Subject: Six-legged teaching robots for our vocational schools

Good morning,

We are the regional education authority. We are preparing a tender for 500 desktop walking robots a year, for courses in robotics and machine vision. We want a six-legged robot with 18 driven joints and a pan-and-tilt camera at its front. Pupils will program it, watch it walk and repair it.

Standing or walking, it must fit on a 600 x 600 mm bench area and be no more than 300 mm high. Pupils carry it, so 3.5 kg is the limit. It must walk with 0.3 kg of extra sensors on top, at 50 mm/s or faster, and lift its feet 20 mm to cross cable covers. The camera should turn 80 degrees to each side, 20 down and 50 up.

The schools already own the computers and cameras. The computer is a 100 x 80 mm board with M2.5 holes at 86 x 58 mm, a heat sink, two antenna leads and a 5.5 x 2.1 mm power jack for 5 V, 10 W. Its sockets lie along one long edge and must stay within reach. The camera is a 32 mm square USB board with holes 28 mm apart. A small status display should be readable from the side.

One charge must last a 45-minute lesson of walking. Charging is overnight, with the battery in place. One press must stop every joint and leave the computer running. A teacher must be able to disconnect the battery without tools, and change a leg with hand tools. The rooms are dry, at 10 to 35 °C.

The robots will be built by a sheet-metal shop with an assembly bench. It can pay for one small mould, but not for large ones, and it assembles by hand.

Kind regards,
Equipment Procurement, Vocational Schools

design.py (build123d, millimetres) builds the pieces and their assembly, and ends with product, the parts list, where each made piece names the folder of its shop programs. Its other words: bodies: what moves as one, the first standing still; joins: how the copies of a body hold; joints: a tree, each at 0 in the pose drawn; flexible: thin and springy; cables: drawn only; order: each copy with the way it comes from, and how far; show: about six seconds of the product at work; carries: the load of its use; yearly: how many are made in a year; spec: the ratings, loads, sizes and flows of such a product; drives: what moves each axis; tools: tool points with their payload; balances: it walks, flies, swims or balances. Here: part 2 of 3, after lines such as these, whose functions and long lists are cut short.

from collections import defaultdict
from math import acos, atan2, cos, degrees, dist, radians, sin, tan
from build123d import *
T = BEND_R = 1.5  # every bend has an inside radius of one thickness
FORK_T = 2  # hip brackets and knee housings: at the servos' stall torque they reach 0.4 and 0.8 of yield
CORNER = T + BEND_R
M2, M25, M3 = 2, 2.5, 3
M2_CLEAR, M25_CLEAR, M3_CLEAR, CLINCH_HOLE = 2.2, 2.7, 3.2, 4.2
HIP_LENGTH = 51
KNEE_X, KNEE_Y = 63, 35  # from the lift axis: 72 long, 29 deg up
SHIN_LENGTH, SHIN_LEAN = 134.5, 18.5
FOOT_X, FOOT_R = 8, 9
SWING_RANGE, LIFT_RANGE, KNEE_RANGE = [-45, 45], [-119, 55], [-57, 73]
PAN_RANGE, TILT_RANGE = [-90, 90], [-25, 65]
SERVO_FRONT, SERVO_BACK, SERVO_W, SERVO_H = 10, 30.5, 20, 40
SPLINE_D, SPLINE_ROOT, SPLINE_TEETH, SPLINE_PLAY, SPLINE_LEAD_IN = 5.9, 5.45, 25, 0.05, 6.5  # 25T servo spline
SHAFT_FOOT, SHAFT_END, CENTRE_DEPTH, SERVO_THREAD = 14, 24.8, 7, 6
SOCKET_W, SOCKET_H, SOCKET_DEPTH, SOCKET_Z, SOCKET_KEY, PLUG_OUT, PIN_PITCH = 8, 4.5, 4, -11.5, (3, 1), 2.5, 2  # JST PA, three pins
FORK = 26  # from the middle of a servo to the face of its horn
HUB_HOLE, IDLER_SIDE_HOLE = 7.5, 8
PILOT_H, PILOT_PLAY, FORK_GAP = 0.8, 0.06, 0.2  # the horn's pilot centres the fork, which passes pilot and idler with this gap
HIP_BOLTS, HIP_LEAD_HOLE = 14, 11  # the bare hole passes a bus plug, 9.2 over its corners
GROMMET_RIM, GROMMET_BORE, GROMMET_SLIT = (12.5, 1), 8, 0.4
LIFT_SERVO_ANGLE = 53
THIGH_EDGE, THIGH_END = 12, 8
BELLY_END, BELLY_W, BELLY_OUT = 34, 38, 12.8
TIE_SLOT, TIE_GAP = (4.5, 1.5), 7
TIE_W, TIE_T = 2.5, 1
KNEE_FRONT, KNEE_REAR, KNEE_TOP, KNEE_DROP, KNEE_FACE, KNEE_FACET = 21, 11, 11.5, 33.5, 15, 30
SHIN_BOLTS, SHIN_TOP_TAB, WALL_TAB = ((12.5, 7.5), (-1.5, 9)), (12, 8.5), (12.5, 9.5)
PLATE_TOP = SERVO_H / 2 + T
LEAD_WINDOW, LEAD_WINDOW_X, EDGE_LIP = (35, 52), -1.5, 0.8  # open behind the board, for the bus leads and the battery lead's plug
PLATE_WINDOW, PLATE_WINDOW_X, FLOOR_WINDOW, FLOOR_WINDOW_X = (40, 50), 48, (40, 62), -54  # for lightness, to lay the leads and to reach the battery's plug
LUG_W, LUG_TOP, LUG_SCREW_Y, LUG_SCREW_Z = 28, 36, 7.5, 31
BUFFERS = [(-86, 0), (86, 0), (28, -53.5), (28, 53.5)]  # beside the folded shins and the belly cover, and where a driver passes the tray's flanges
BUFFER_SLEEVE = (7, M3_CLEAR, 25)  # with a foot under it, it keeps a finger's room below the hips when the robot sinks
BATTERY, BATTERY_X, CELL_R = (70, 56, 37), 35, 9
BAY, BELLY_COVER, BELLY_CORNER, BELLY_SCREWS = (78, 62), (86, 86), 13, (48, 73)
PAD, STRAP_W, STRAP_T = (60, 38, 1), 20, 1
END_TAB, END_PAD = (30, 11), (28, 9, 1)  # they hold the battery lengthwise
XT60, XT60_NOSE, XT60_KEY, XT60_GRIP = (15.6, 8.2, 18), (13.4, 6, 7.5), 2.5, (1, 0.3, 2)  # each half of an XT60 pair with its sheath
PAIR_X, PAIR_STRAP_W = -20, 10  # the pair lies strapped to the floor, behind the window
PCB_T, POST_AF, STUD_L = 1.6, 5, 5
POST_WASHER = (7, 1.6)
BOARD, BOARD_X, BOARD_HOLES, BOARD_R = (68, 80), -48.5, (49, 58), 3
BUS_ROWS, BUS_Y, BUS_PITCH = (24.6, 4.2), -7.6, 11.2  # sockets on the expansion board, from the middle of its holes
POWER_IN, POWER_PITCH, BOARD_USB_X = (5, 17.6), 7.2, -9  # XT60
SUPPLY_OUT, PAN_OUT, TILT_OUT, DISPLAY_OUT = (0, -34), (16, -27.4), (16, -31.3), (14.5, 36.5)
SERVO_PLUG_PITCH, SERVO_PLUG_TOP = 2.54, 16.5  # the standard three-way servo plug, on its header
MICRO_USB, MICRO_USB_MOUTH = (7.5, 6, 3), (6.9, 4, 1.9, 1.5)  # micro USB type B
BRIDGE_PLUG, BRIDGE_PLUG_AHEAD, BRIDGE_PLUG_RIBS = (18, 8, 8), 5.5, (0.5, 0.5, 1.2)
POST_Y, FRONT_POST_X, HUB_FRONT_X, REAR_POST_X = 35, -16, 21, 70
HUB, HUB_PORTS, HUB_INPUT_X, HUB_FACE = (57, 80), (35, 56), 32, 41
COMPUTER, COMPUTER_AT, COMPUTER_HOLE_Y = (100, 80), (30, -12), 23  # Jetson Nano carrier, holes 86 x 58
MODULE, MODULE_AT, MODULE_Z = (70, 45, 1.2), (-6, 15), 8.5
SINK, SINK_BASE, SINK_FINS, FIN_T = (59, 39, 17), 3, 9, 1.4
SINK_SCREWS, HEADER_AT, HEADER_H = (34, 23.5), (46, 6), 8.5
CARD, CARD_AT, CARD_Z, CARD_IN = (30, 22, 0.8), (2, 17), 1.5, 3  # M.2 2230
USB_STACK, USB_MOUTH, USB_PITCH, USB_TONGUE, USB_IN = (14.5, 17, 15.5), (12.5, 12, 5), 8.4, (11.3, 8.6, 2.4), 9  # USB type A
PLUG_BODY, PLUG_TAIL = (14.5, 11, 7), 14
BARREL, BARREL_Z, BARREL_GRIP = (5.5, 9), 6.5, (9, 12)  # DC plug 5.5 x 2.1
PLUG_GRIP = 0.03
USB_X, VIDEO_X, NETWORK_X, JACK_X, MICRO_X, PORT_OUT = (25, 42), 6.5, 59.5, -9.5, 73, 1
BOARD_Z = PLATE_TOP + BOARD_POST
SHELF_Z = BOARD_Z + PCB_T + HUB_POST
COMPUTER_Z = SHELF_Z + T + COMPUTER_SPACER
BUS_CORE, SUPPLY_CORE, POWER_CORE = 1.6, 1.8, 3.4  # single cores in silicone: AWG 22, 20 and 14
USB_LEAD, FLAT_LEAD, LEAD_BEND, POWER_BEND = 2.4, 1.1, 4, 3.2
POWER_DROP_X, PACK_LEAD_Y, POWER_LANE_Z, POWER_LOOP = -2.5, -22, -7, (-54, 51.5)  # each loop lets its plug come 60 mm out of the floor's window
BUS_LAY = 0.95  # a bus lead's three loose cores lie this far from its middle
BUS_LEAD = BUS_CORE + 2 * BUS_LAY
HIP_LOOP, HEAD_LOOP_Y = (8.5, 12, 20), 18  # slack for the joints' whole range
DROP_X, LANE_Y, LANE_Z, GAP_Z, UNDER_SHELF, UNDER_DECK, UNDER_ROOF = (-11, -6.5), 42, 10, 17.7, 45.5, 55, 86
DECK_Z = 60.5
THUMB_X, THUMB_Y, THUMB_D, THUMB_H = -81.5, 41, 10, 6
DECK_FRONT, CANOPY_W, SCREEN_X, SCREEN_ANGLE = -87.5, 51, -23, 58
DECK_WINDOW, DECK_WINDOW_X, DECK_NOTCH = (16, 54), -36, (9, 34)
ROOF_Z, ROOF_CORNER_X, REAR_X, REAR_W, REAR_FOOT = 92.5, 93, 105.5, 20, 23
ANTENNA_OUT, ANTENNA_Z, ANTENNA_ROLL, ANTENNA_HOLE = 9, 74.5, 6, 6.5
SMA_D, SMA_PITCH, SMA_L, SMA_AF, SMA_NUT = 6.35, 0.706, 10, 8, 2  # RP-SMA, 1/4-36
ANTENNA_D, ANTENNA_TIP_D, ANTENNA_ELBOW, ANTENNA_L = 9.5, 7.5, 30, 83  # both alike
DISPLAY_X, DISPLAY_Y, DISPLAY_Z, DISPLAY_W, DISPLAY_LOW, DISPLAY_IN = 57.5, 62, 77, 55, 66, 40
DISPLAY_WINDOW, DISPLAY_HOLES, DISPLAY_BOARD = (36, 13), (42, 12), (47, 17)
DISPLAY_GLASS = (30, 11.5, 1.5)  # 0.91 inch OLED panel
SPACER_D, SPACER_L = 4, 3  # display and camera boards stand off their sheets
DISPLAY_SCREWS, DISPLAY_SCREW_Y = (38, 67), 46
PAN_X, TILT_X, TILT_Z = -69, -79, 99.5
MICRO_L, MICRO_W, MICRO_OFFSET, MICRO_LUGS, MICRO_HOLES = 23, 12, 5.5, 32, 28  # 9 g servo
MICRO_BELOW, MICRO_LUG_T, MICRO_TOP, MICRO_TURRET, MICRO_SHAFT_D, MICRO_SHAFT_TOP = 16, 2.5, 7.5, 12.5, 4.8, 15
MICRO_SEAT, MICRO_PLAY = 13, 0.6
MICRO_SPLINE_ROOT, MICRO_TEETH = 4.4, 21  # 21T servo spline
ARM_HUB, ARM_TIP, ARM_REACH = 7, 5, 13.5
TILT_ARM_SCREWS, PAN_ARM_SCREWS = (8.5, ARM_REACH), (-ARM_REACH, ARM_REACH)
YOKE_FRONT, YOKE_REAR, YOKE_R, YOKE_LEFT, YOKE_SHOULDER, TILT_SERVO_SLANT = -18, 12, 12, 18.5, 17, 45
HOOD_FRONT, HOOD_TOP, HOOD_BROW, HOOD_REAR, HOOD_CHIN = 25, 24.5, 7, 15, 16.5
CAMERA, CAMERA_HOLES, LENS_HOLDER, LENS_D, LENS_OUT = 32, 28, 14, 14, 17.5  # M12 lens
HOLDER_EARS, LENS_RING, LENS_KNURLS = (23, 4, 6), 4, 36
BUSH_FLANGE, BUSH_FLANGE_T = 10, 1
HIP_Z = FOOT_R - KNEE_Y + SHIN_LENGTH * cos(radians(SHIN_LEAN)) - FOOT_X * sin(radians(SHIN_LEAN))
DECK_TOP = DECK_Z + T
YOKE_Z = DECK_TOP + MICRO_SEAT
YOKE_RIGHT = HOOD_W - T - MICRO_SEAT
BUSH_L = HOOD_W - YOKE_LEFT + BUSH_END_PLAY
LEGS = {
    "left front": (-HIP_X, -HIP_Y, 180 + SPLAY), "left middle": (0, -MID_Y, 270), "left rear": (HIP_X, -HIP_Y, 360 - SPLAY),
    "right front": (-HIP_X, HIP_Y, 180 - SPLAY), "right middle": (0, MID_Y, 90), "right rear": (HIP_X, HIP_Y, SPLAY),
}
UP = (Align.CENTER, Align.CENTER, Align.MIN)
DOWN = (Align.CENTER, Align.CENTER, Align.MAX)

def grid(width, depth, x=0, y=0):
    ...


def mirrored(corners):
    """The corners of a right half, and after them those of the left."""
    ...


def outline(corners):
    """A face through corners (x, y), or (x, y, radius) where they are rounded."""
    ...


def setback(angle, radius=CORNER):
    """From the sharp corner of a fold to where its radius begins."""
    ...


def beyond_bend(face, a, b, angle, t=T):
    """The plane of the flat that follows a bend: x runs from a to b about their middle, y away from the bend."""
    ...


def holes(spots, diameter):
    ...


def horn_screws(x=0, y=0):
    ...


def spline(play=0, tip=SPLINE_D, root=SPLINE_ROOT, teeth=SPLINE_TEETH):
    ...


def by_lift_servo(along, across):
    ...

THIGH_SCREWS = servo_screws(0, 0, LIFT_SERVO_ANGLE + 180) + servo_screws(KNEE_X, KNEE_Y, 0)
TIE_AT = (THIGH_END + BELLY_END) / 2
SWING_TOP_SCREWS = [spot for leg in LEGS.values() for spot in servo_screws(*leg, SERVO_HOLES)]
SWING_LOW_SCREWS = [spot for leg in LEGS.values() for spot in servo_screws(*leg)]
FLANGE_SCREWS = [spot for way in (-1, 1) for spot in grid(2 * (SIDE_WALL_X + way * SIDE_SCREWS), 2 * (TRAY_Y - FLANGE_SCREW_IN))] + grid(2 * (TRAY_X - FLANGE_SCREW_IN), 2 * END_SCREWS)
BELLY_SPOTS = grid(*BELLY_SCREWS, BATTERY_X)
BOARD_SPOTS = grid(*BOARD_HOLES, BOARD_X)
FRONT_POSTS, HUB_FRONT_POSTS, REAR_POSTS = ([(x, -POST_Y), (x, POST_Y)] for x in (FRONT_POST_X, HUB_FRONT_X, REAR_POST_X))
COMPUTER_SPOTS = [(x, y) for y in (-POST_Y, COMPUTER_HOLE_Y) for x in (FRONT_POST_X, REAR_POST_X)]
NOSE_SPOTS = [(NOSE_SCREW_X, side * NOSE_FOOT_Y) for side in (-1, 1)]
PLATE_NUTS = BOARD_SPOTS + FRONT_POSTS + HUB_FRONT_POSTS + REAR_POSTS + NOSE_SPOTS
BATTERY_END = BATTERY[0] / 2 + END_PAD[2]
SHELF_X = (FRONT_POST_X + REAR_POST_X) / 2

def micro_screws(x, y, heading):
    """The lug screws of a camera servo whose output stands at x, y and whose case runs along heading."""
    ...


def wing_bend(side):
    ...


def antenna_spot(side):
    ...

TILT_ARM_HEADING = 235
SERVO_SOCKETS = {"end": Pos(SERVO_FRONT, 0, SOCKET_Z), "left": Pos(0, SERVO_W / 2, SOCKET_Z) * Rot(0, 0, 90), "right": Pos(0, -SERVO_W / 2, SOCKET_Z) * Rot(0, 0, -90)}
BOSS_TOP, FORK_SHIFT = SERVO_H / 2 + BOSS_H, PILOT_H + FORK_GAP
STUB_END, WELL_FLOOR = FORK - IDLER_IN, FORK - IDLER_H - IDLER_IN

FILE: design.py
def make_servo_output():
    with BuildPart() as shaft:
        with Locations((0, 0, SHAFT_FOOT)):
            Cylinder(SPLINE_D / 2, BOSS_TOP - SHAFT_FOOT, align=UP)
        with BuildSketch(Plane.XY.offset(BOSS_TOP)):
            Polygon(*spline(), align=None)
        extrude(amount=SHAFT_END - BOSS_TOP)
        with Locations((0, 0, SHAFT_END)):
            Hole(M3 / 2, CENTRE_DEPTH)
    return shaft.part


def make_bus_plug():
    with BuildPart() as plug:
        with Locations((-SOCKET_DEPTH, 0, 0)):
            Box(SOCKET_DEPTH + PLUG_OUT, SOCKET_W + PLUG_GRIP, SOCKET_H + PLUG_GRIP, align=(Align.MIN, Align.CENTER, Align.CENTER))
        chamfer(plug.edges().group_by(Axis.X)[0], 0.4)
        with Locations((PLUG_OUT, 0, 0)):
            Box(SOCKET_DEPTH + PLUG_OUT - 0.4, SOCKET_KEY[0] - 0.2, SOCKET_H / 2 + SOCKET_KEY[1] - 0.1, align=(Align.MAX, Align.CENTER, Align.MAX))
    return plug.part


def make_camera_servo():
    """Its lugs lie on z = 0, and its case runs along +x."""
    with BuildPart() as case:
        with Locations((MICRO_OFFSET, 0, -MICRO_BELOW)):
            Box(MICRO_L, MICRO_W, MICRO_BELOW + MICRO_TOP, align=UP)
        fillet(case.edges().filter_by(Axis.Z), 0.8)
        with Locations((MICRO_OFFSET, 0)):
            Box(MICRO_LUGS, MICRO_W, MICRO_LUG_T, align=UP)
        Cylinder(MICRO_W / 2 - 0.2, MICRO_TURRET, align=UP)
        with Locations((MICRO_W / 2 + 0.5, 0)):
            Cylinder(2.7, MICRO_TURRET, align=UP)
        with Locations(*micro_screws(0, 0, 0)):
            Hole(M2_CLEAR / 2)
        with Locations((0, 0, MICRO_TURRET)):
            Hole(MICRO_SHAFT_D / 2 + 0.05, MICRO_TURRET - MICRO_TOP)
    return case.part


def make_camera_servo_output():
    with BuildPart() as shaft:
        with Locations((0, 0, MICRO_TOP)):
            Cylinder(MICRO_SHAFT_D / 2, MICRO_TURRET - MICRO_TOP, align=UP)
        with BuildSketch(Plane.XY.offset(MICRO_TURRET)):
            Polygon(*spline(0, MICRO_SHAFT_D, MICRO_SPLINE_ROOT, MICRO_TEETH), align=None)
        extrude(amount=MICRO_SHAFT_TOP - MICRO_TURRET)
        with Locations((0, 0, MICRO_SHAFT_TOP)):
            Hole(M2 / 2, 5)
    return shaft.part


def make_servo_arm(screws):
    """In its servo's frame; the arm runs along x to its screws and lies on the sheet that it drives."""
    with BuildPart() as arm:
        with BuildSketch(Plane.XY.offset(MICRO_SEAT + T)):
            Circle(HUB_HOLE / 2 + 0.5)
            for tip in (reach for reach in screws if abs(reach) == ARM_REACH):
                with Locations((tip, 0)):
                    Circle(ARM_TIP / 2)
                add(outline([(0, ARM_HUB / 2), (0, -ARM_HUB / 2), (tip, -ARM_TIP / 2), (tip, ARM_TIP / 2)]))
            holes([(0, 0), *((reach, 0) for reach in screws)], M2_CLEAR)
        extrude(amount=T)
        with Locations((0, 0, MICRO_SEAT)):
            Cylinder(ARM_HUB / 2, T, align=UP)
        with BuildSketch(Plane.XY.offset(MICRO_SEAT)):
            Polygon(*spline(SPLINE_PLAY, MICRO_SHAFT_D, MICRO_SPLINE_ROOT, MICRO_TEETH), align=None)
        extrude(amount=MICRO_SHAFT_TOP - MICRO_SEAT, mode=Mode.SUBTRACT)
    return arm.part


def make_camera():
    """The back of the hood's plate lies on z = 0, with the board on its spacers behind it; the lens looks along +z."""
    board = Plane.XY.offset(-SPACER_L)
    with BuildPart() as camera:
        with BuildSketch(board):
            RectangleRounded(CAMERA, CAMERA, 2)
            holes(grid(CAMERA_HOLES, CAMERA_HOLES), M2_CLEAR)
        extrude(amount=-PCB_T)
        with BuildSketch(board):
            SlotOverall(*HOLDER_EARS[:2])
        extrude(amount=HOLDER_EARS[2])
        with Locations((0, 0, 6)):
            Box(LENS_HOLDER, LENS_HOLDER, 6 + SPACER_L, align=DOWN)
        with BuildSketch(Plane.XZ):
            r = LENS_D / 2
            Polygon((0, 6), (r - 0.2, 6), (r - 0.2, 10.5), (6, 10.5), (6, 13), (r, 13.5), (r, LENS_OUT - 0.5), (r - 0.5, LENS_OUT), (r - 1.2, LENS_OUT), (3, LENS_OUT - 1.2), (0, LENS_OUT - 0.6), align=None)
        revolve(axis=Axis.Z)
        with Locations((0, 0, LENS_OUT - LENS_RING)), PolarLocations(LENS_D / 2, LENS_KNURLS):
            Box(0.4, 0.4, LENS_RING / 2, rotation=(0, 0, 45), mode=Mode.SUBTRACT)
        with Locations((0, 11, -SPACER_L - PCB_T)):
            Box(9, 4, 3, align=DOWN)  # socket of the USB lead
    return camera.part


def make_display():
    """The board's front lies on z = 0, and its glass stays behind the bracket."""
    with BuildPart() as display:
        with BuildSketch():
            RectangleRounded(*DISPLAY_BOARD, 1)
            holes(grid(*DISPLAY_HOLES), M2_CLEAR)
        extrude(amount=-PCB_T)
        Box(*DISPLAY_GLASS, align=UP)
        with Locations((0, 0, -PCB_T)):
            Box(10, 5, 4, align=DOWN)  # socket
    return display.part


def make_computer():
    """Carrier board, pin header, module socket and module."""
    x, y = MODULE_AT
    with BuildPart() as computer:
        with BuildSketch():
            RectangleRounded(*COMPUTER, 3)
            holes([(u - COMPUTER_AT[0], v - COMPUTER_AT[1]) for u, v in COMPUTER_SPOTS], M25_CLEAR)
        extrude(amount=PCB_T)
        with Locations((x, y - MODULE[1] / 2 + 3, PCB_T)):
            Box(MODULE[0] + 4, 7, MODULE_Z - PCB_T, align=UP)
        with Locations(*[(x + side * 31, y + 19, PCB_T) for side in (-1, 1)]):
            Cylinder(2.2, MODULE_Z - PCB_T, align=UP)
        with Locations((x, y, MODULE_Z)):
            Box(*MODULE, align=UP)
        with Locations(*[(*spot, MODULE_Z + MODULE[2]) for spot in grid(*SINK_SCREWS, x, y)]):
            Cylinder(2.2, SINK_BASE, align=DOWN)
            Cylinder(M2 / 2, SINK_BASE, align=DOWN, mode=Mode.SUBTRACT)
        with Locations((CARD_AT[0] - CARD[0] / 2, CARD_AT[1], PCB_T)):
            Box(2 * CARD_IN, CARD[1] + 2, 2 * CARD_Z + CARD[2], align=UP)
        with Locations((*CARD_AT, PCB_T + CARD_Z + PLUG_GRIP / 2)):
            Box(*CARD[:2], CARD[2] - PLUG_GRIP, align=UP, mode=Mode.SUBTRACT)
        with Locations((*HEADER_AT, PCB_T)):
            Box(5, 51, 2.5, align=UP)
            with GridLocations(2.54, 2.54, 2, 20):
                Box(0.6, 0.6, HEADER_H, align=UP)
    return computer.part


def make_radio_card():
    with BuildPart() as card:
        Box(*CARD, align=UP)
        Box(16, 18, 2.3, align=UP)
    return card.part


def make_heat_sink():
    with BuildPart() as sink:
        Box(*SINK[:2], SINK_BASE, align=UP)
        with GridLocations(0, (SINK[1] - FIN_T) / (SINK_FINS - 1), 1, SINK_FINS):
            Box(SINK[0], FIN_T, SINK[2], align=UP)
        with Locations(*[(*spot, SINK[2]) for spot in grid(*SINK_SCREWS)]):
            CounterBoreHole(M2_CLEAR / 2, 2.5, SINK[2] - SINK_BASE)
    return sink.part


def make_socket(size, *mouths):
    """A board socket that stands on z = 0 and opens at y = 0 toward -y; a mouth is width, depth, height and the height of its middle."""
    with BuildPart() as socket:
        Box(*size, align=(Align.CENTER, Align.MIN, Align.MIN))
        for width, depth, height, z in mouths:
            with Locations((0, 0, z)):
                Box(width, depth, height, align=(Align.CENTER, Align.MIN, Align.CENTER), mode=Mode.SUBTRACT)
    return socket.part


USB_LOW = (USB_STACK[2] - USB_PITCH) / 2


def make_usb_tongue():
    """Its origin is the middle of the socket's mouth."""
    with BuildPart() as tongue:
        with Locations((0, USB_IN, 0)):
            Box(USB_MOUTH[0] + PLUG_GRIP, USB_MOUTH[1] - USB_IN, USB_MOUTH[2] + PLUG_GRIP, align=(Align.CENTER, Align.MIN, Align.CENTER))
        with Locations((0, USB_IN, -0.3)):
            Box(*USB_TONGUE, align=(Align.CENTER, Align.MAX, Align.MIN))
    return tongue.part


def make_usb_plug(length=0, tail=0):
    """The shell, and a body of that length whose lead leaves sideways by its tail. A flat lead has the shell alone."""
    width, _, height = USB_MOUTH
    with BuildPart() as plug:
        Box(width + PLUG_GRIP, USB_IN, height + PLUG_GRIP, align=(Align.CENTER, Align.MIN, Align.CENTER))
        with Locations((0, 0, -0.35)):
            Box(USB_TONGUE[0] + 0.2, USB_IN, USB_TONGUE[2] + 0.1, align=(Align.CENTER, Align.MIN, Align.MIN), mode=Mode.SUBTRACT)
        if length:
            with BuildSketch(Plane.XZ):
                RectangleRounded(PLUG_BODY[0], PLUG_BODY[2], 2)
            extrude(amount=length)
        if tail:
            with BuildSketch(Plane.YZ):
                with Locations((-length / 2, 0)):
                    Circle(USB_LEAD)
            extrude(amount=tail)
    return plug.part


def make_bridge_plug():
    """An angled micro USB plug. Its origin is the middle of the socket's mouth, and its lead leaves toward -x through three ribs."""
    (length, depth, height), (groove, deep, pitch) = BRIDGE_PLUG, BRIDGE_PLUG_RIBS
    tail, middle = BRIDGE_PLUG_AHEAD - length, (-depth / 2 - PORT_OUT, 0)
    with BuildPart() as plug:
        with BuildSketch(Plane.YZ.offset(tail)):
            with Locations(middle):
                RectangleRounded(depth, height, 2)
        extrude(amount=length)
        with BuildSketch(*[Plane.YZ.offset(tail + k * pitch) for k in (1, 2, 3)]):
            with Locations(middle):
                RectangleRounded(depth, height, 2)
                RectangleRounded(depth - 2 * deep, height - 2 * deep, 2 - deep, mode=Mode.SUBTRACT)
        extrude(amount=groove, mode=Mode.SUBTRACT)
        with Locations((0, -PORT_OUT, 0)):
            Box(MICRO_USB_MOUTH[0] + PLUG_GRIP, MICRO_USB_MOUTH[1] + PORT_OUT, MICRO_USB_MOUTH[2] + PLUG_GRIP, align=(Align.CENTER, Align.MIN, Align.CENTER))
    return plug.part


def make_power_jack():
    with BuildPart() as jack:
        add(make_socket((9, 14, 11)))
        with BuildSketch(Plane.XZ):
            with Locations((0, BARREL_Z)):
                Circle(BARREL[0] / 2)
        extrude(amount=-BARREL[1], mode=Mode.SUBTRACT)
    return jack.part


def make_power_plug():
    """An angled barrel plug. Its origin is the middle of the jack's mouth, and its lead leaves toward -x."""
    with BuildPart() as plug:
        with BuildSketch(Plane.XZ):
            Circle((BARREL[0] + PLUG_GRIP) / 2)
        extrude(amount=-BARREL[1])
        with BuildSketch(Plane.XZ):
            Circle(BARREL_GRIP[0] / 2)
        extrude(amount=BARREL_GRIP[1])
        chamfer(plug.edges().sort_by(Axis.Y)[0], 1)
        with BuildSketch(Plane.YZ):
            with Locations((-BARREL_GRIP[1] / 2, 0)):
                Circle(BARREL[0] / 2)
        extrude(amount=-PLUG_TAIL)
    return plug.part


def make_hub():
    with BuildPart() as hub:
        with BuildSketch():
            RectangleRounded(*HUB, 3)
            holes(grid(REAR_POST_X - HUB_FRONT_X, 2 * POST_Y), M25_CLEAR)
        extrude(amount=PCB_T)
        with Locations((0, 0, PCB_T)):
            Box(10, 10, 1, align=UP)
        with Locations((10, 5 - HUB[1] / 2, PCB_T)):
            Box(8, 9, 7, align=UP)
    return hub.part


def make_block(size):
    with BuildPart() as block:
        Box(*size, align=UP)
    return block.part


def make_battery():
    with BuildPart() as battery:
        Box(*BATTERY, align=UP)
        fillet(battery.edges().filter_by(Axis.X), CELL_R)
    return battery.part


def xt60_section(width, height, key):
    return outline(mirrored([(width / 2, -height / 2), (width / 2, height / 2 - key), (width / 2 - key, height / 2)]))


def make_xt60(on_battery):
    """Half of a keyed pair, whose joint lies on z = 0. The battery's half has the shrouded contacts, in a nose that enters the other's shell."""
    (width, height, length), (groove, deep, pitch), grip = XT60, XT60_GRIP, PLUG_GRIP * on_battery
    with BuildPart() as half:
        with BuildSketch():
            add(xt60_section(width, height, XT60_KEY))
        extrude(amount=length)
        with Locations((0, 0, length - 4 * pitch)), Locations(*[(0, side * height / 2, k * pitch) for side in (-1, 1) for k in range(4)]):
            Box(width, 2 * deep, groove, mode=Mode.SUBTRACT)
        with BuildSketch():
            add(xt60_section(XT60_NOSE[0] + grip, XT60_NOSE[1] + grip, XT60_KEY - 0.6))
        extrude(amount=-XT60_NOSE[2] if on_battery else XT60_NOSE[2], mode=Mode.ADD if on_battery else Mode.SUBTRACT)
    return half.part


def make_strap(width, across, top, radius):
    """Round what it holds and, through two slots, under the sheet whose underside is z = 0."""
    half = across / 2
    with BuildPart() as strap:
        with BuildSketch(Plane.YZ):
            add(outline(mirrored([(half + STRAP_T, -STRAP_T, STRAP_T), (half + STRAP_T, top + STRAP_T, radius + STRAP_T)])))
            add(outline(mirrored([(half, 0), (half, top, radius)])), mode=Mode.SUBTRACT)
        extrude(amount=width / 2, both=True)
    return strap.part


def make_antenna():
    """Screws onto its jack along z; the rod stands along +y."""
    with BuildPart() as antenna:
        Cylinder(ANTENNA_D / 2, ANTENNA_ELBOW, align=UP)
        Hole(SMA_D / 2, SMA_L - T - SMA_NUT + 0.5)
        with BuildSketch(Plane.XY.offset(ANTENNA_ELBOW)):
            r, tip = ANTENNA_D / 2 + 0.2, ANTENNA_TIP_D / 2
            add(outline([(0, -7), (r - 0.5, -7, 1.5), (r, 10), (tip + 0.3, 40), (tip, ANTENNA_L, tip - 0.4), (0, ANTENNA_L)]))
        revolve(axis=Axis((0, 0, ANTENNA_ELBOW), (0, 1, 0)))
    return antenna.part


def make_antenna_jack():
    with BuildPart() as jack:
        with BuildSketch():
            RegularPolygon(SMA_AF / 2, 6, major_radius=False)
        extrude(amount=-SMA_NUT)
        Cylinder(SMA_D / 2, SMA_L, align=UP)
        Cylinder(1.6, 13, align=DOWN)
    return jack.part


def make_nut(d, across, height, collar=0):
    with BuildPart() as nut:
        with BuildSketch():
            RegularPolygon(across / 2, 6, major_radius=False)
        extrude(amount=height)
        if collar:
            with Locations((0, 0, height)):
                Cone(across / 2 - 0.15, across / 2 - 0.55, collar, align=UP)
        Hole(d / 2)
    return nut.part


def make_ring(outside, bore, height, align=UP):
    with BuildPart() as ring:
        Cylinder(outside / 2, height, align=align)
        Hole(bore / 2)
    return ring.part


def make_grommet():
    """Its groove takes both backs of a hip. It is slit, and goes round the lead after that has been threaded."""
    bore, groove, rim, lip = GROMMET_BORE / 2, HIP_LEAD_HOLE / 2, GROMMET_RIM[0] / 2, FORK_T + GROMMET_RIM[1]
    half = [(bore, lip, 0.5), (rim, lip, 0.5), (rim, FORK_T), (groove, FORK_T)]
    with BuildPart() as grommet:
        with BuildSketch(Plane.XZ):
            add(outline([*half, *((r, -z, *radius) for r, z, *radius in reversed(half))]))
        revolve(axis=Axis.Z)
        Box(rim, GROMMET_SLIT, 2 * lip, align=(Align.MIN, Align.CENTER, Align.CENTER), mode=Mode.SUBTRACT)
    return grommet.part


def make_edge_strip():
    """Lines the top plate's lead window; the plate lies on z = 0."""
    width, depth = LEAD_WINDOW
    with BuildPart() as strip:
        with BuildSketch(Plane.XY.offset(-EDGE_LIP), Plane.XY.offset(T)):
            RectangleRounded(width + 2 * EDGE_LIP, depth + 2 * EDGE_LIP, 4 + EDGE_LIP)
        extrude(amount=EDGE_LIP)
        with BuildSketch():
            RectangleRounded(width, depth, 4)
        extrude(amount=T)
        with BuildSketch():
            RectangleRounded(width - 4 * EDGE_LIP, depth - 4 * EDGE_LIP, 2.5)
        extrude(amount=2 * T, both=True, mode=Mode.SUBTRACT)
    return strip.part


def make_cable_tie():
    """Through the slots of a thigh's flange, whose outside is y = 0, and round the lead below it."""
    half = (TIE_GAP + TIE_T) / 2
    with BuildPart() as tie:
        with BuildSketch(Plane.YZ):
            add(outline([(T + TIE_T, half, TIE_T), (-BUS_LEAD - TIE_T - 0.1, half, 2), (-BUS_LEAD - TIE_T - 0.1, -half, 2), (T + TIE_T, -half, TIE_T)]))
            add(outline([(T, half - TIE_T), (-BUS_LEAD - 0.1, half - TIE_T, 1), (-BUS_LEAD - 0.1, TIE_T - half, 1), (T, TIE_T - half)]), mode=Mode.SUBTRACT)
        extrude(amount=TIE_W / 2, both=True)
    return tie.part


def make_clinch_nut(d):
    with BuildPart() as nut:
        Cylinder(3.15, 1.5, align=UP)
        Cylinder(CLINCH_HOLE / 2, 0.9, align=DOWN)
        Hole(d / 2)
    return nut.part


def post_depth(length):
    return min(length - 0.7, 6)


def make_post(length):
    """A hexagonal brass post with a stud below and a tapped hole above."""
    with BuildPart() as post:
        with BuildSketch():
            RegularPolygon(POST_AF / 2, 6, major_radius=False)
        extrude(amount=length)
        Cylinder(M25 / 2, STUD_L, align=DOWN)
        with Locations((0, 0, length)):
            Hole(M25 / 2, post_depth(length))
    return post.part


PAN_HEADS = {M2: (4, 1.6), M25: (5, 2.1), M3: (5.6, 2.4)}  # ISO 7045


def make_screw(d, length):
    across, high = PAN_HEADS[d]
    with BuildPart() as screw:
        Cylinder(across / 2, high, align=UP)
        fillet(screw.edges().sort_by(Axis.Z)[-1], 0.55 * high)
        Cylinder(d / 2, length, align=DOWN)
        chamfer(screw.edges().sort_by(Axis.Z)[0], 0.12 * d)
        with Locations((0, 0, high)):
            for angle in (0, 90):
                Box(0.55 * across, 0.13 * across, high, rotation=(0, 0, angle), mode=Mode.SUBTRACT)
    return screw.part


def make_thumb_screw():
    with BuildPart() as screw:
        Cylinder(THUMB_D / 2, THUMB_H, align=UP)
        chamfer(screw.edges().filter_by(GeomType.CIRCLE), 0.5)
        with PolarLocations(THUMB_D / 2, 24):
            Box(0.5, 0.5, THUMB_H, rotation=(0, 0, 45), align=UP, mode=Mode.SUBTRACT)
        Cylinder(M3 / 2, 6, align=DOWN)
    return screw.part


# ---------------------------------------------------------------- where each copy stands, on which body, and when it goes in

PLACES, BODIES = defaultdict(list), defaultdict(list, chassis=[])
ORDER, JOINS, JOINTS, DRIVES, CABLES = [], [], [], [], []
CHASSIS = Pos(0, 0, HIP_Z)
OVER = Rot(180, 0, 0)
X, Y, Z = (1, 0, 0), (0, 1, 0), (0, 0, 1)


def point(frame, at=(0, 0, 0)):
    return [round(v, 3) for v in (frame * Pos(*at)).position]


def direction(frame, way=Z):
    return [round(v, 5) for v in ((frame * Pos(*way)).position - frame.position).normalized()]


def place(piece, frame, body="chassis"):
    PLACES[piece].append(frame)
    BODIES[body].append(f"{piece}-{len(PLACES[piece])}")
    return BODIES[body][-1]


def put(copies, frame=CHASSIS, way=Z, travel=30):
    return {"put": copies if isinstance(copies, list) else [copies], "from": direction(frame, way), "travel": travel}


def fit(piece, frame, spots=((0, 0),), body="chassis", travel=15):
    """Copies of a piece on the plane of frame, and the step that puts them in along its z."""
    return put([place(piece, frame * Pos(*spot), body) for spot in spots], frame, Z, travel)


def group(name, steps):
    ORDER.append({"group": name, "steps": steps})
    return f"@{name}"


def clinch_nuts(sheet, frame, spots, size="M3"):
    step = fit(f"Clinch nut {size}", frame, spots, travel=5)
    JOINS.extend([nut, sheet, "press"] for nut in step["put"])
    return step


def bolts(screw, frame, grip, spots, body="chassis"):
    """M2 screws from the plane of frame through grip, and their lock nuts."""
    return [fit(screw, frame, spots, body), fit("Lock nut M2", frame * OVER * Pos(0, 0, grip), under(spots), body, 5)]


def drive(name, on, moves, frame, limits, motor, rated, peak, speed):
    JOINTS.append({"name": name, "type": "hinge", "on": on, "moves": moves, "at": point(frame), "axis": direction(frame), "range": limits})
    DRIVES.append({"joint": name, "by": motor, "rated": rated, "peak": peak, "speed": speed})


def leg_servo(name, on, moves, frame, fork, limits):
    """Case and output of a servo; fork is the frame of the bracket that it turns."""
    motor = [place("Leg servo", frame, on), place("Servo output", fork, moves)]
    drive(name, on, moves, frame, limits, motor, rated=1.15, peak=3.4, speed=300)
    return motor


def plug_in(motor, frame, socket, body):
    plug = place("Bus plug", frame * SERVO_SOCKETS[socket], body)
    JOINS.append([plug, motor[0], "press"])
    return put(plug, frame * SERVO_SOCKETS[socket], X, 10)


def moves_in(frame, *moves):
    """Straight moves, from a place outward; each is a way in frame and a length."""
    return [[round(length * v, 3) for v in direction(frame, way)] for way, length in moves]


def join_fork(link, fork, on, moves):
    """The horn goes on, and the greased idler is pushed home in its well. The link slides over both, and is set on the horn's pilot; the idler's screws draw it out to the fork.
    The horn's centre screw turns with it; the idler's stands with the case. Screws into metal that have no lock nut go in with medium threadlocker."""
    horn, idler = fit("Drive horn", fork * Pos(0, 0, FORK), body=moves), fit("Idler disc", fork * OVER * Pos(0, 0, FORK), body=moves)
    return [
        horn, idler, {"put": [link], "path": moves_in(fork, (Z, FORK_SHIFT), (X, 45)), "aside": {idler["put"][0]: moves_in(fork, (Z, FORK_SHIFT + FORK_GAP))[0]}},
        fit("Screw M3x6", fork * Pos(0, 0, FORK + PILOT_H), body=moves), fit("Screw M2x5", fork * Pos(0, 0, FORK + FORK_T), horn_screws(), moves),
        fit("Screw M3x6", fork * OVER * Pos(0, 0, STUB_END), body=on), fit("Screw M2x5", fork * OVER * Pos(0, 0, FORK + FORK_T), horn_screws(), moves),
    ]


def under(spots):
    """The same spots, seen from a frame that is turned OVER."""
    return [(x, -y) for x, y in spots]


def leg_frames(leg):
    """Frames of hip, thigh and shin: each has its joint's axis as z."""
    x, y, heading = LEGS[leg]
    hip = CHASSIS * Pos(x, y) * Rot(0, 0, heading)
    thigh = hip * Pos(HIP_LENGTH, 0) * Rot(90, 0, 0)
    return hip, thigh, thigh * Pos(KNEE_X, KNEE_Y) * Rot(0, 0, SHIN_LEAN)


def inlet_side(leg):
    """The swing servo's socket that faces a side wall."""
    return "left" if leg in ("left front", "right middle", "right rear") else "right"


def rubber_foot(name, sole, body):
    """Dome and insert, which come out of the mould as one."""
    foot = [place("Foot", sole, body), place("Foot insert", sole, body)]
    JOINS.append([*foot, "overmould"])
    return group(name, [{"put": foot[:1]}, put(foot[1], sole, Z, 8)])


def build_leg(leg):
    hip, thigh, shin = leg_frames(leg)
    on_hip, on_thigh, on_shin = (f"{leg} {link}" for link in ("hip", "thigh", "shin"))
    lift_fork, backs = thigh * Rot(0, 0, 180), hip * Pos(HIP_LENGTH / 2, 0) * Rot(0, 90, 0)
    forks = [place("Hip bracket", frame, on_hip) for frame in (hip, lift_fork)]
    hips = group(on_hip, [{"put": forks[:1]}, put(forks[1], hip, X), *bolts("Screw M2x8", backs * OVER * Pos(0, 0, FORK_T), 2 * FORK_T, grid(HIP_BOLTS, HIP_BOLTS), on_hip)])
    lift_case, knee_case = thigh * Rot(0, 0, LIFT_SERVO_ANGLE + 180), thigh * Pos(KNEE_X, KNEE_Y)
    lift = leg_servo(f"{leg} lift", on_thigh, on_hip, lift_case, lift_fork, LIFT_RANGE)
    JOINTS[-1].update(on=on_hip, moves=on_thigh)  # this servo's case rides on the link that it lifts
    knee = leg_servo(f"{leg} knee", on_thigh, on_shin, knee_case, shin, KNEE_RANGE)
    upright = shin * Pos(FOOT_X, 0) * Rot(-90, 0, 0)
    sole, pairs = upright * Pos(0, 0, -SHIN_LENGTH), [[(x - FOOT_X, side * z) for side in (-1, 1)] for x, z in SHIN_BOLTS]
    dome = rubber_foot(f"{leg} foot", sole, on_shin)
    shins = group(on_shin, [
        {"put": [place("Shin", shin, on_shin)]}, put(dome, sole * OVER), fit("Screw M3x6", sole * Pos(0, 0, T), body=on_shin),
        put(place("Knee housing", shin, on_shin), upright),
        *[step for pair in pairs for step in (  # the front pair first, while the spanner can pass
            fit("Screw M3x8", upright * Pos(0, 0, FORK_T - KNEE_DROP), pair, on_shin), fit("Lock nut M3", upright * OVER * Pos(0, 0, KNEE_DROP + T), pair, on_shin),
        )],
    ])
    side = [place("Thigh plate", thigh, on_thigh), place("Cable tie", thigh * Rot(0, 0, LIFT_SERVO_ANGLE) * Pos(TIE_AT, -BELLY_OUT), on_thigh)]
    JOINS.append([*side[::-1], "tie"])
    plate = group(f"{leg} thigh plate", [{"put": side[:1]}, {"put": side[1:], "in_place": "threaded"}])
    return group(f"{leg} leg", [
        {"put": [place("Thigh cover", thigh, on_thigh)]}, put(lift, thigh, (0, 0, -1), 55), put(knee, thigh, (0, 0, -1), 55),
        fit("Screw M2x14", thigh * Pos(0, 0, PLATE_TOP), THIGH_SCREWS, on_thigh, 20),
        put(plate, thigh * OVER, Z, 50), fit("Screw M2x10", thigh * OVER * Pos(0, 0, PLATE_TOP), under(THIGH_SCREWS), on_thigh),
        plug_in(lift, lift_case, "left", on_thigh), plug_in(knee, knee_case, "right", on_thigh), plug_in(lift, lift_case, "end", on_thigh),
        *join_fork(hips, lift_fork, on_thigh, on_hip), fit("Grommet", backs * OVER, body=on_hip, travel=8),  # the hip lead's free plug passes the bare hole first
        *join_fork(shins, shin, on_thigh, on_shin),
    ])


def mount_leg(leg, motor):
    """The leg goes on its swing servo with the idler's side up, and then the hip lead is plugged in from the side."""
    hip = leg_frames(leg)[0]
    steps = join_fork(build_leg(leg), hip, "chassis", f"{leg} hip")
    return [*steps, {"put": plug_in(motor, hip, "end", "chassis")["put"], "path": moves_in(hip, (X, SOCKET_DEPTH + 1), (Y, 25))}]

def build_buffers():
    """Sleeves and feet are held under the floor, and screwed on from inside the tray."""
    soles = [CHASSIS * Pos(x, y, -PLATE_TOP - BUFFER_SLEEVE[2]) for x, y in BUFFERS]
    return [
        fit("Buffer sleeve", CHASSIS * OVER * Pos(0, 0, PLATE_TOP), under(BUFFERS)),
        *[put(rubber_foot(f"buffer {k}", sole, "chassis"), sole * OVER) for k, sole in enumerate(soles, 1)],
        fit("Screw M3x30", CHASSIS * Pos(0, 0, -SERVO_H / 2), BUFFERS, travel=35),
    ]


def build_chassis():
    tray, plate, top = place("Chassis tray", CHASSIS), place("Top plate", CHASSIS), CHASSIS * Pos(0, 0, PLATE_TOP)
    hips = {leg: leg_frames(leg)[0] for leg in LEGS}
    motors = {leg: leg_servo(f"{leg} swing", "chassis", f"{leg} hip", hip, hip, SWING_RANGE) for leg, hip in hips.items()}
    servos = [group(f"{leg} swing servo", [{"put": motors[leg]}, plug_in(motors[leg], hip, inlet_side(leg), "chassis")]) for leg, hip in hips.items()]
    lug = CHASSIS * Pos(REAR_X - T, 0, LUG_SCREW_Z) * Rot(0, -90, 0)
    lid = group("top plate", [
        {"put": [plate]}, clinch_nuts(plate, lug, [(0, side * LUG_SCREW_Y) for side in (-1, 1)]), clinch_nuts(plate, top * OVER * Pos(0, 0, T), under(PLATE_NUTS), "M2.5"),
        fit("Edge strip", top * Pos(LEAD_WINDOW_X, 0, -T), travel=6),
    ])
    flange_nuts, nose = clinch_nuts(tray, top * OVER * Pos(0, 0, 2 * T), under(FLANGE_SCREWS), "M2.5")["put"], place("Nose", CHASSIS)
    face = group("nose", [{"put": [nose]}, clinch_nuts(nose, CHASSIS * Pos(THUMB_X, 0, DECK_Z - T) * OVER, [(0, side * THUMB_Y) for side in (-1, 1)])])
    return [
        {"put": [tray]}, clinch_nuts(tray, CHASSIS * Pos(0, 0, -SERVO_H / 2), BELLY_SPOTS),
        *[{"put": [nut], "path": [[0, 0, -5], [-x / 3, -y / 3, 0], [0, 0, 30]]} for nut, (x, y) in zip(flange_nuts, FLANGE_SCREWS)],
        *build_buffers(),
        *[put(servo, travel=55) for servo in servos], fit("Screw M2x10", CHASSIS * OVER * Pos(0, 0, PLATE_TOP), under(SWING_LOW_SCREWS)),
        put(lid), fit("Screw M2x14", top, SWING_TOP_SCREWS, travel=20), fit("Screw M2.5x5", top, FLANGE_SCREWS),
        *[step for leg in LEGS for step in mount_leg(leg, motors[leg])],
        put(face, travel=50), fit("Screw M2.5x5", top * Pos(0, 0, T), NOSE_SPOTS),
    ]


PORTS = CHASSIS * Pos(0, COMPUTER_AT[1] - COMPUTER[1] / 2 - PORT_OUT, COMPUTER_Z + PCB_T)
HUB_SOCKETS = [CHASSIS * Pos(x, HUB_FACE, BOARD_Z + PCB_T) * Rot(0, 0, 180) for x in HUB_PORTS]
HUB_INPUT = CHASSIS * Pos(HUB_INPUT_X, -HUB_FACE, BOARD_Z + PCB_T)
CARRIER = CHASSIS * Pos(*COMPUTER_AT, COMPUTER_Z)
RADIO = CARRIER * Pos(*CARD_AT, PCB_T + CARD_Z)
HUB_MOUTHS, PORT_MOUTHS = ([at * Pos(0, 0, USB_LOW + level * USB_PITCH) for at in stacks for level in (0, 1)] for stacks in (HUB_SOCKETS, [PORTS * Pos(x, 0) for x in USB_X]))
INPUT_MOUTH, JACK_MOUTH = HUB_INPUT * Pos(0, 0, USB_LOW), PORTS * Pos(JACK_X, 0, BARREL_Z)
BRIDGE = CHASSIS * Pos(BOARD_X + BOARD_USB_X, BOARD[1] / 2 + PORT_OUT, BOARD_Z + PCB_T) * Rot(0, 0, 180)
BRIDGE_MOUTH = BRIDGE * Pos(0, 0, MICRO_USB_MOUTH[3])


def connect(piece, mouth, socket):
    plug = place(piece, mouth)
    JOINS.append([plug, socket, "press"])
    return put(plug, mouth, (0, -1, 0), 15)


def build_boards():
    """The expansion board slides forward under the nose's flange, and its stop button into the spider's body.
    The computer goes in with its two antenna leads on it: they are pressed on the radio card before its module is latched."""
    top, boards, shelf = CHASSIS * Pos(0, 0, PLATE_TOP), CHASSIS * Pos(0, 0, BOARD_Z + PCB_T), CHASSIS * Pos(0, 0, SHELF_Z + T)
    hub = [place("USB hub", CHASSIS * Pos((HUB_FRONT_X + REAR_POST_X) / 2, 0, BOARD_Z)), place("Hub input", HUB_INPUT), *[place("Hub sockets", at) for at in HUB_SOCKETS]]
    computer = [
        place("Computer", CARRIER), place("Heat sink", CARRIER * Pos(*MODULE_AT, MODULE_Z + MODULE[2])), place("Radio card", RADIO),
        *[place("USB sockets", PORTS * Pos(x, 0)) for x in USB_X], place("Video sockets", PORTS * Pos(VIDEO_X, 0)), place("Network socket", PORTS * Pos(NETWORK_X, 0)),
        place("Power jack", PORTS * Pos(JACK_X, 0)), place("Micro USB socket", PORTS * Pos(MICRO_X, 0)),
    ]
    JOINS.extend([socket, board[0], "solder"] for board, sockets in ((hub, hub[1:]), (computer, computer[3:])) for socket in sockets)
    JOINS.append([computer[2], computer[0], "press"])
    for unit, piece, mouths, shells in ((hub, "Hub tongue", [*HUB_MOUTHS, INPUT_MOUTH], (2, 2, 3, 3, 1)), (computer, "USB tongue", PORT_MOUTHS, (3, 3, 4, 4))):
        for mouth, shell in zip(mouths, shells):
            unit.append(place(piece, mouth))
            JOINS.append([unit[-1], unit[shell], "press"])
    expansion = [place("Expansion board", CHASSIS * Pos(BOARD_X, 0, BOARD_Z)), place("Bridge socket", BRIDGE)]
    JOINS.append([*expansion[::-1], "solder"])
    controller = group("expansion board", [{"put": expansion[:1]}, put(expansion[1])])
    plate = place("Computer plate", shelf * Pos(SHELF_X, 0, -T))
    tier = group("computer plate", [{"put": [plate]}, clinch_nuts(plate, shelf * OVER * Pos(0, 0, T), under(COMPUTER_SPOTS[2:]), "M2.5")])
    return [
        fit("Board post", top, BOARD_SPOTS + HUB_FRONT_POSTS + REAR_POSTS), {"put": [controller], "path": [[0, 0, 2], [26, 0, 0], [0, 0, 45]]}, fit("Screw M2.5x5", boards, BOARD_SPOTS),
        fit("Post washer", top, FRONT_POSTS), fit("Computer post", top * Pos(0, 0, POST_WASHER[1]), FRONT_POSTS),
        put(hub), fit("Screw M2.5x5", boards, HUB_FRONT_POSTS[:1]), fit("Hub post", boards, HUB_FRONT_POSTS[1:] + REAR_POSTS),
        put(tier), fit("Screw M2.5x5", shelf, [FRONT_POSTS[1], HUB_FRONT_POSTS[1], REAR_POSTS[1]]), fit("Computer spacer", shelf, COMPUTER_SPOTS),
        put(computer), fit("Screw M2.5x5", CHASSIS * Pos(0, 0, COMPUTER_Z + PCB_T), COMPUTER_SPOTS),
        fit("Screw M2x5", CARRIER * Pos(*MODULE_AT, MODULE_Z + MODULE[2] + SINK_BASE), grid(*SINK_SCREWS), travel=25),
        connect("USB plug", HUB_MOUTHS[0], hub[2]), connect("Gamepad receiver", HUB_MOUTHS[3], hub[3]), connect("Flat USB plug", INPUT_MOUTH, hub[1]),
        connect("Flat USB plug", PORT_MOUTHS[0], computer[3]), connect("Power plug", JACK_MOUTH, computer[7]), connect("Bridge plug", BRIDGE_MOUTH, expansion[1]),
    ]


PAN = CHASSIS * Pos(PAN_X, 0, DECK_TOP)
PAN_SERVO = PAN * Rot(0, 0, 90)
HOOD = CHASSIS * Pos(TILT_X, 0, TILT_Z)
TILT = HOOD * Pos(0, YOKE_RIGHT) * Rot(-90, 0, 0)
TILT_SERVO = TILT * Rot(0, 0, TILT_SERVO_SLANT)
LENS = HOOD * Pos(T - HOOD_FRONT, 0) * Rot(0, -90, 0) * Rot(0, 0, 90)
DISPLAY = CHASSIS * Pos(DISPLAY_X, DISPLAY_Y - T - SPACER_L, DISPLAY_Z) * Rot(-90, 0, 0)
JACKS = [CHASSIS * beyond_bend(*wing_bend(side)).location * Pos(*antenna_spot(side)) for side in (1, -1)]


def camera_servo(name, on, moves, frame, arm, limits, nuts_from):
    motor = [place("Camera servo", frame, on), place("Camera servo output", arm, moves)]
    drive(name, on, moves, frame, limits, motor, rated=0.07, peak=0.2, speed=500)
    screws, nuts = bolts("Bright screw M2x8", frame * Pos(0, 0, MICRO_LUG_T), MICRO_LUG_T + T, micro_screws(0, 0, 0), on)
    sideways = moves_in(frame, (Z, -5), (Y, nuts_from))  # beside the case, an open spanner holds them from the end
    return [put(motor, frame, Z, 25), screws, {"put": nuts["put"], "path": sideways}]


def on_spacers(board, sheet, spots, body="chassis"):
    """Screws go through the sheet, whose inner face is that frame; spacers, board and lock nuts follow from behind."""
    screws, nuts = bolts("Bright screw M2x10", sheet * Pos(0, 0, T), T + SPACER_L + PCB_T, spots, body)
    return [screws, fit("Board spacer", sheet * OVER, under(spots), body), put(board, sheet * OVER, Z, 45), nuts]


def build_canopy():
    """The antenna jacks go in from inside, and the leads of head and display are plugged in at the open sides, once the canopy is down."""
    tilt_arm, arm_top, corners = TILT * Rot(0, 0, -TILT_ARM_HEADING), Pos(0, 0, MICRO_SEAT + 2 * T), grid(CAMERA_HOLES, CAMERA_HOLES)
    wall = HOOD * Rot(90, 0, 0) * Pos(0, 0, YOKE_LEFT)
    pivot = wall * Pos(0, 0, BUSH_L + BUSH_FLANGE_T)
    yoke = group("yoke", [
        {"put": [place("Camera yoke", PAN * Pos(0, 0, MICRO_SEAT), "yoke")]}, fit("Pan arm", PAN, body="yoke", travel=6),
        *bolts("Bright screw M2x6", PAN * arm_top, 2 * T, [(reach, 0) for reach in PAN_ARM_SCREWS], "yoke"),
    ])
    hood = group("hood", [
        {"put": [place("Camera hood", HOOD, "hood")]}, fit("Tilt arm", tilt_arm, body="hood"),
        *[step for reach in TILT_ARM_SCREWS for step in bolts("Bright screw M2x6", tilt_arm * arm_top, 2 * T, [(reach, 0)], "hood")],
        *on_spacers(place("Camera", LENS, "hood"), LENS, corners, "hood"),
    ])
    bracket, bracket_screws = place("Display bracket", CHASSIS * Pos(DISPLAY_X, 0)), [(x, DISPLAY_SCREW_Y) for x in DISPLAY_SCREWS]
    display = group("display", [
        {"put": [bracket]}, clinch_nuts(bracket, CHASSIS * Pos(0, 0, ROOF_Z - T) * OVER, under(bracket_screws)),
        *on_spacers(place("Display", DISPLAY), DISPLAY * Pos(0, 0, SPACER_L), grid(*DISPLAY_HOLES)),
    ])
    steps = [
        {"put": [place("Canopy", CHASSIS)]}, put(display, way=Y), fit("Screw M3x6", CHASSIS * Pos(0, 0, ROOF_Z + T), bracket_screws),
        *camera_servo("pan", "chassis", "yoke", PAN_SERVO, PAN, PAN_RANGE, 35), put(yoke), fit("Bright screw M2x5", PAN * arm_top, body="yoke"),
        *camera_servo("tilt", "yoke", "hood", TILT_SERVO, tilt_arm, TILT_RANGE, -35),
        {"put": [hood], "path": [[0, 2.2, 0], [-40, 0, 40]]}, fit("Bright screw M2x5", tilt_arm * arm_top, body="hood"),
        put(place("Thrust washer", wall, "yoke"), way=X), fit("Pivot bush", pivot, body="yoke"),
        put(place("Lock nut M3", wall * OVER * Pos(0, 0, T), "yoke"), way=X), fit("Bright screw M3x12", pivot, body="yoke"),
    ]
    canopy = group("canopy", steps)
    return [
        put(canopy, travel=80), fit("Thumb screw", CHASSIS * Pos(THUMB_X, 0, DECK_TOP), [(0, side * THUMB_Y) for side in (-1, 1)]),
        fit("Screw M3x6", CHASSIS * Pos(REAR_X + T, 0, LUG_SCREW_Z) * Rot(0, 90, 0), [(0, side * LUG_SCREW_Y) for side in (-1, 1)]),
        connect("USB plug", HUB_MOUTHS[1], "Hub sockets-1"),
        *[step for jack in reversed(JACKS) for step in (
            {"put": [place("Antenna jack", jack)], "path": [*moves_in(jack, (Z, -SMA_L - 1)), [-12, 0, 0], [0, -2 * CANOPY_W, 0]]}, fit("Jack nut", jack * Pos(0, 0, T)),
        )],
        *[fit("Antenna", jack * Pos(0, 0, T + SMA_NUT) * Rot(0, 0, -side * (90 - ANTENNA_ROLL))) for side, jack in zip((1, -1), JACKS)],
    ]


BELLY = CHASSIS * Pos(BATTERY_X, 0, -PLATE_TOP - T)


def build_battery():
    """Its lead is passed forward over the floor, and hangs out of the floor's window."""
    cover, pad, battery, strap = place("Belly cover", BELLY), place("Battery pad", BELLY * Pos(0, 0, T)), place("Battery", BELLY * Pos(0, 0, T + PAD[2])), place("Battery strap", BELLY)
    ends = [BELLY * Rot(0, 0, turn) * Pos(BATTERY_END, 0, CORNER + END_TAB[1] / 2) * Rot(0, 0, -90) * Rot(90, 0, 0) for turn in (0, 180)]
    end_pads = [fit("End pad", end, travel=5) for end in ends]
    JOINS.extend([[pad, cover, "glue"], *([*step["put"], cover, "glue"] for step in end_pads), [strap, battery, "tie"], [strap, cover, "tie"]])
    pack = group("battery", [{"put": [cover]}, put(pad), *end_pads, put(battery), {"put": [strap], "in_place": "threaded"}])
    return [put(pack, BELLY * OVER, Z, 50), fit("Screw M3x6", BELLY * OVER, grid(*BELLY_SCREWS))]


PAIR = CHASSIS * Pos(PAIR_X, 0, (XT60[1] - SERVO_H) / 2) * Rot(90, 0, 0)


def plug_battery():
    """The two halves are joined outside the floor's window, laid in and strapped down. The same way back, without a tool, isolates the battery."""
    plugs = [place("Battery plug", PAIR), place("Lead plug", PAIR * Rot(0, 180, 0))]
    strap = place("Plug strap", CHASSIS * Pos(PAIR_X, 0, -PLATE_TOP) * Rot(0, 0, 90))
    JOINS.extend([[*plugs, "press"], [strap, plugs[0], "tie"], [strap, "Chassis tray-1", "tie"]])
    pair = group("battery plugs", [{"put": plugs[1:]}, put(plugs[0], PAIR, Z, 10)])
    return [{"put": [pair], "path": [[0, 0, 3], [FLOOR_WINDOW_X - PAIR_X, 0, 0], [0, 0, -40]]}, {"put": [strap], "in_place": "threaded"}]


FINAL = build_chassis() + build_battery() + build_boards() + build_canopy() + plug_battery()


# ---------------------------------------------------------------- leads


def stop(body, frame, at, way):
    return [body, point(frame, at), direction(frame, way)]


def run(d, corners, body="chassis", frame=CHASSIS, diameters=LEAD_BEND):
    """The stops of a lead that lies along corners, with each corner rounded."""
    spots = [Vector(*corner) for corner in corners]
    ways = [(b - a).normalized() for a, b in zip(spots, spots[1:])]
    stops = [(spots[0], ways[0])]
    for spot, before, after in zip(spots[1:], ways, ways[1:]):
        back = setback(before.get_angle(after), diameters * d)
        stops += [(spot - before * back, before), (spot + after * back, after)]
    stops.append((spots[-1], ways[-1]))
    return [stop(body, frame, at, way) for k, (at, way) in enumerate(stops) if k == 0 or (at - stops[k - 1][0]).length > 0.5]


def lead(d, stops, finish="black rubber"):
    CABLES.append({"d": d, "finish": finish, "through": stops})


def fixed_lead(d, corners, finish="black rubber"):
    lead(d, run(d, corners), finish)


def on_board(x, y, height):
    return BOARD_X + x, y, BOARD_Z + PCB_T + height


def in_chassis(frame, at):
    return tuple(point(CHASSIS.inverse() * frame, at))


def bus_lead(stops, first, last):
    """Three loose cores round the way of stops. They fan out to the pins of the plugs, whose rows lie along first and last."""
    stops = [stops[0], *(s for s in stops[1:-1] if min(dist(s[1], stops[end][1]) for end in (0, -1)) > 2 * PIN_PITCH), stops[-1]]
    across, rings = Vector(*first), []
    for k, (_, _, way) in enumerate(stops):
        before, way = Vector(*stops[max(k - 1, 0)][2]), Vector(*way)
        if before.cross(way).length > 0.001:
            across = across.rotate(Axis((0, 0, 0), before.cross(way)), before.get_angle(way))
        rings.append([across.rotate(Axis((0, 0, 0), way), 120 * core + 30) * BUS_LAY for core in range(3)])
    for end, row in ((0, Vector(*first)), (-1, Vector(*last))):
        pins = sorted(range(3), key=lambda core: rings[end][core].dot(row))
        rings[end] = [row * PIN_PITCH * (pins.index(core) - 1) for core in range(3)]
    for core in range(3):
        lead(BUS_CORE, [[body, [round(v, 3) for v in Vector(*at) + ring[core]], way] for (body, at, way), ring in zip(stops, rings)])


BUS_SOCKETS = {  # row and place on the board, and the height at which the lead turns off under the window
    "left front": (1, 0, -LANE_Z), "left middle": (0, -1, LANE_Z), "left rear": (1, -1, LANE_Z),
    "right front": (0, 0, 0), "right middle": (0, 1, LANE_Z), "right rear": (1, 1, LANE_Z),
}


def wire_leg(leg):
    """From the board down the window and out over a wall's shoulder; through the hip; and under the thigh."""
    hip, thigh, _ = leg_frames(leg)
    (row, column, level), side = BUS_SOCKETS[leg], -1 if leg.startswith("left") else 1
    mouth, turn = SERVO_W / 2 + PLUG_OUT, LEAD_BEND * BUS_CORE + 0.6
    socket = on_board(BUS_ROWS[row], BUS_Y + column * BUS_PITCH, 8)
    drop = DROP_X[row], socket[1] + row * BUS_PITCH / 2  # the front row's leads pass between those of the rear row
    inside = [socket, (*socket[:2], UNDER_SHELF), *[(BOARD_X + BUS_ROWS[0] - BUS_CORE, drop[1], UNDER_SHELF)] * row, (*drop, UNDER_SHELF), (*drop, level), *[(drop[0], side * LANE_Y, level)] * leg.endswith("rear")]
    gap = [(-42, 26, LANE_Z), (-28, 26, GAP_Z), (-9, 26, GAP_Z)] if leg.endswith("middle") else [(-35, 16, LANE_Z), (-19, 16, GAP_Z), (0, 20, GAP_Z)]
    hand = 1 if inlet_side(leg) == "left" else -1
    outside = [in_chassis(hip, (u, hand * v, z)) for u, v, z in (*gap, (0, mouth + turn + 1, SOCKET_Z), (0, mouth, SOCKET_Z))]
    bus_lead(run(BUS_CORE, inside + outside), Y, direction(hip, X))
    back, (out, wide, low), lift_pins = HIP_LENGTH / 2, HIP_LOOP, direction(thigh, (*by_lift_servo(0, 1), 0))
    loop = [(back, 0, -0.5), (back + out, 0, 0), (back + out, -wide, -5), (back + out, -wide, -low), (back + out + 2, 0, -low)]
    bus_lead([  # it slides in the grommet, and the loop pays out for both joints; it hangs under the lift axis, where the thigh's tabs never come
        stop("chassis", hip, (mouth, 0, SOCKET_Z), X), *run(BUS_CORE, loop, f"{leg} hip", hip),
        stop(f"{leg} thigh", thigh, (*by_lift_servo(-mouth, 0), SOCKET_Z), (*by_lift_servo(1, 0), 0)),
    ], direction(hip, Y), lift_pins)
    belly, clear = -BELLY_OUT - BUS_LEAD / 2 - 0.05, -mouth - turn
    under_thigh = [(*by_lift_servo(along, across), z) for along, across, z in ((0, -mouth, SOCKET_Z), (0, clear, SOCKET_Z), (7, clear, SOCKET_Z / 2), (TIE_AT - 4, belly, 0), (BELLY_END + 3, belly, 0))]
    to_knee = [(KNEE_X - THIGH_EDGE, KNEE_Y + clear, SOCKET_Z), (KNEE_X, KNEE_Y + clear, SOCKET_Z), (KNEE_X, KNEE_Y - mouth, SOCKET_Z)]
    bus_lead(run(BUS_CORE, under_thigh + to_knee, f"{leg} thigh", thigh), direction(thigh, (*by_lift_servo(1, 0), 0)), direction(thigh, X))


def wire_body():
    side_y, well, floor = HUB_FACE + PLUG_BODY[1] / 2, DECK_WINDOW_X - 4, in_chassis(PAIR, (0, 0, 0))[2]
    for pole, finish in ((-1, "red rubber"), (1, "black rubber")):
        apart = pole * POWER_PITCH / 2
        inlet, pack = on_board(POWER_IN[0] + 5, POWER_IN[1] + apart, 4), (BATTERY_X - BATTERY[0] / 2, PACK_LEAD_Y - apart, POWER_LANE_Z)
        for side, start in ((1, [inlet, (POWER_DROP_X, *inlet[1:]), (POWER_DROP_X, inlet[1], POWER_LANE_Z)]), (-1, [pack])):
            front, wall, back = POWER_LOOP[0] + apart, side * (POWER_LOOP[1] - apart), PAIR_X - apart
            loop = [(front, start[0][1], POWER_LANE_Z), (front, wall, floor), (back, wall, floor), (back, side * XT60[2], floor)]
            lead(POWER_CORE, run(POWER_CORE, start + loop, diameters=POWER_BEND), finish)
        outlet, tail = on_board(SUPPLY_OUT[0], SUPPLY_OUT[1] + 2 * pole, 16.5), in_chassis(JACK_MOUTH, (-PLUG_TAIL, pole - BARREL_GRIP[1] / 2, 0))
        x = outlet[0] + 3 * pole
        fixed_lead(SUPPLY_CORE, [outlet, (*outlet[:2], UNDER_DECK), (x, tail[1] + 14, UNDER_DECK), (x, *tail[1:]), tail], finish)
    serial = in_chassis(BRIDGE_MOUTH, (BRIDGE_PLUG_AHEAD - BRIDGE_PLUG[0], -BRIDGE_PLUG[1] / 2 - PORT_OUT, 0))
    tails = [in_chassis(mouth, (PLUG_TAIL, -PLUG_BODY[1] / 2, 0)) for mouth in HUB_MOUTHS[:2]]
    fixed_lead(USB_LEAD, [serial, (serial[0] + 6, *serial[1:]), (serial[0] + 18, side_y, BOARD_Z - 2.5), (0, side_y, BOARD_Z - 2.5), (13, side_y, tails[0][2]), tails[0]])
    up, down = (in_chassis(mouth, (0, 0, -1.4)) for mouth in (INPUT_MOUTH, PORT_MOUTHS[0]))
    fixed_lead(FLAT_LEAD, [up, (up[0], up[1] - 7, up[2]), (down[0], down[1] - 7, down[2] - 10), (down[0], down[1] - 4.5, down[2]), down])
    top, low_run = TILT_Z - 2, UNDER_DECK - 5
    lead(USB_LEAD, [  # it slides past the tilt servo, and the loop behind the head pays out for pan and tilt
        stop("hood", LENS, (0, 11, -SPACER_L - PCB_T - 3), (0, 0, -1)), *run(USB_LEAD, [(1, -12.5, -11), (18, -12.5, -6)], "yoke", HOOD),
        *run(USB_LEAD, [
            (well - 8, -12.5, top), (well + 3, -12.5, top), (well + 3, HEAD_LOOP_Y, top), (well + 3, HEAD_LOOP_Y, low_run), (well + 3, side_y, low_run), (0, side_y, tails[1][2]), tails[1],
        ]),
    ])
    pan, tilt, low, end = on_board(*PAN_OUT, SERVO_PLUG_TOP), on_board(*TILT_OUT, SERVO_PLUG_TOP), 3 - MICRO_BELOW, MICRO_OFFSET + MICRO_L / 2
    start = in_chassis(PAN_SERVO, (end - MICRO_L, 0, low))
    fixed_lead(FLAT_LEAD, [start, (start[0], pan[1] + 8, start[2]), (pan[0] - 10, pan[1], pan[2] + 5), (*pan[:2], pan[2] + 5), pan])
    lead(FLAT_LEAD, [
        *run(FLAT_LEAD, [(end, 0, low), (end + 4, 0, low), (end + 9, -7, low)], "yoke", TILT_SERVO),
        *run(FLAT_LEAD, [(well - 8, -5, YOKE_Z + 10), (well - 1, -5, YOKE_Z + 10), (well - 1, HEAD_LOOP_Y - 4, YOKE_Z + 10), (well - 1, HEAD_LOOP_Y - 4, UNDER_DECK), (*tilt[:2], UNDER_DECK), tilt]),
    ])
    socket, screen, lane = on_board(*DISPLAY_OUT, 8), in_chassis(DISPLAY, (0, 0, -PCB_T - 4)), POST_Y + 5
    fixed_lead(FLAT_LEAD, [socket, (*socket[:2], UNDER_DECK), (FRONT_POST_X - 6, lane, UNDER_DECK), (0, lane, UNDER_DECK), (DISPLAY_X - 30, lane, DISPLAY_Z), (DISPLAY_X, lane, DISPLAY_Z), screen])
    for side, jack in zip((-1, 1), JACKS):  # the loop under the roof lets the canopy be lifted off and set aside
        card, behind = in_chassis(RADIO, (CARD[0] / 2 - 2, side * 4, CARD[2] + FLAT_LEAD)), in_chassis(jack, (0, 0, -24))
        rise, bight = card[0] + 20, card[0] - 5
        slack = [(rise, card[1], UNDER_ROOF), (bight, card[1], UNDER_ROOF), (bight, side * 22, UNDER_ROOF), (rise - 5, side * 22, UNDER_ROOF)]
        fixed_lead(FLAT_LEAD, [card, (rise, *card[1:]), *slack, behind, in_chassis(jack, (0, 0, -13))])
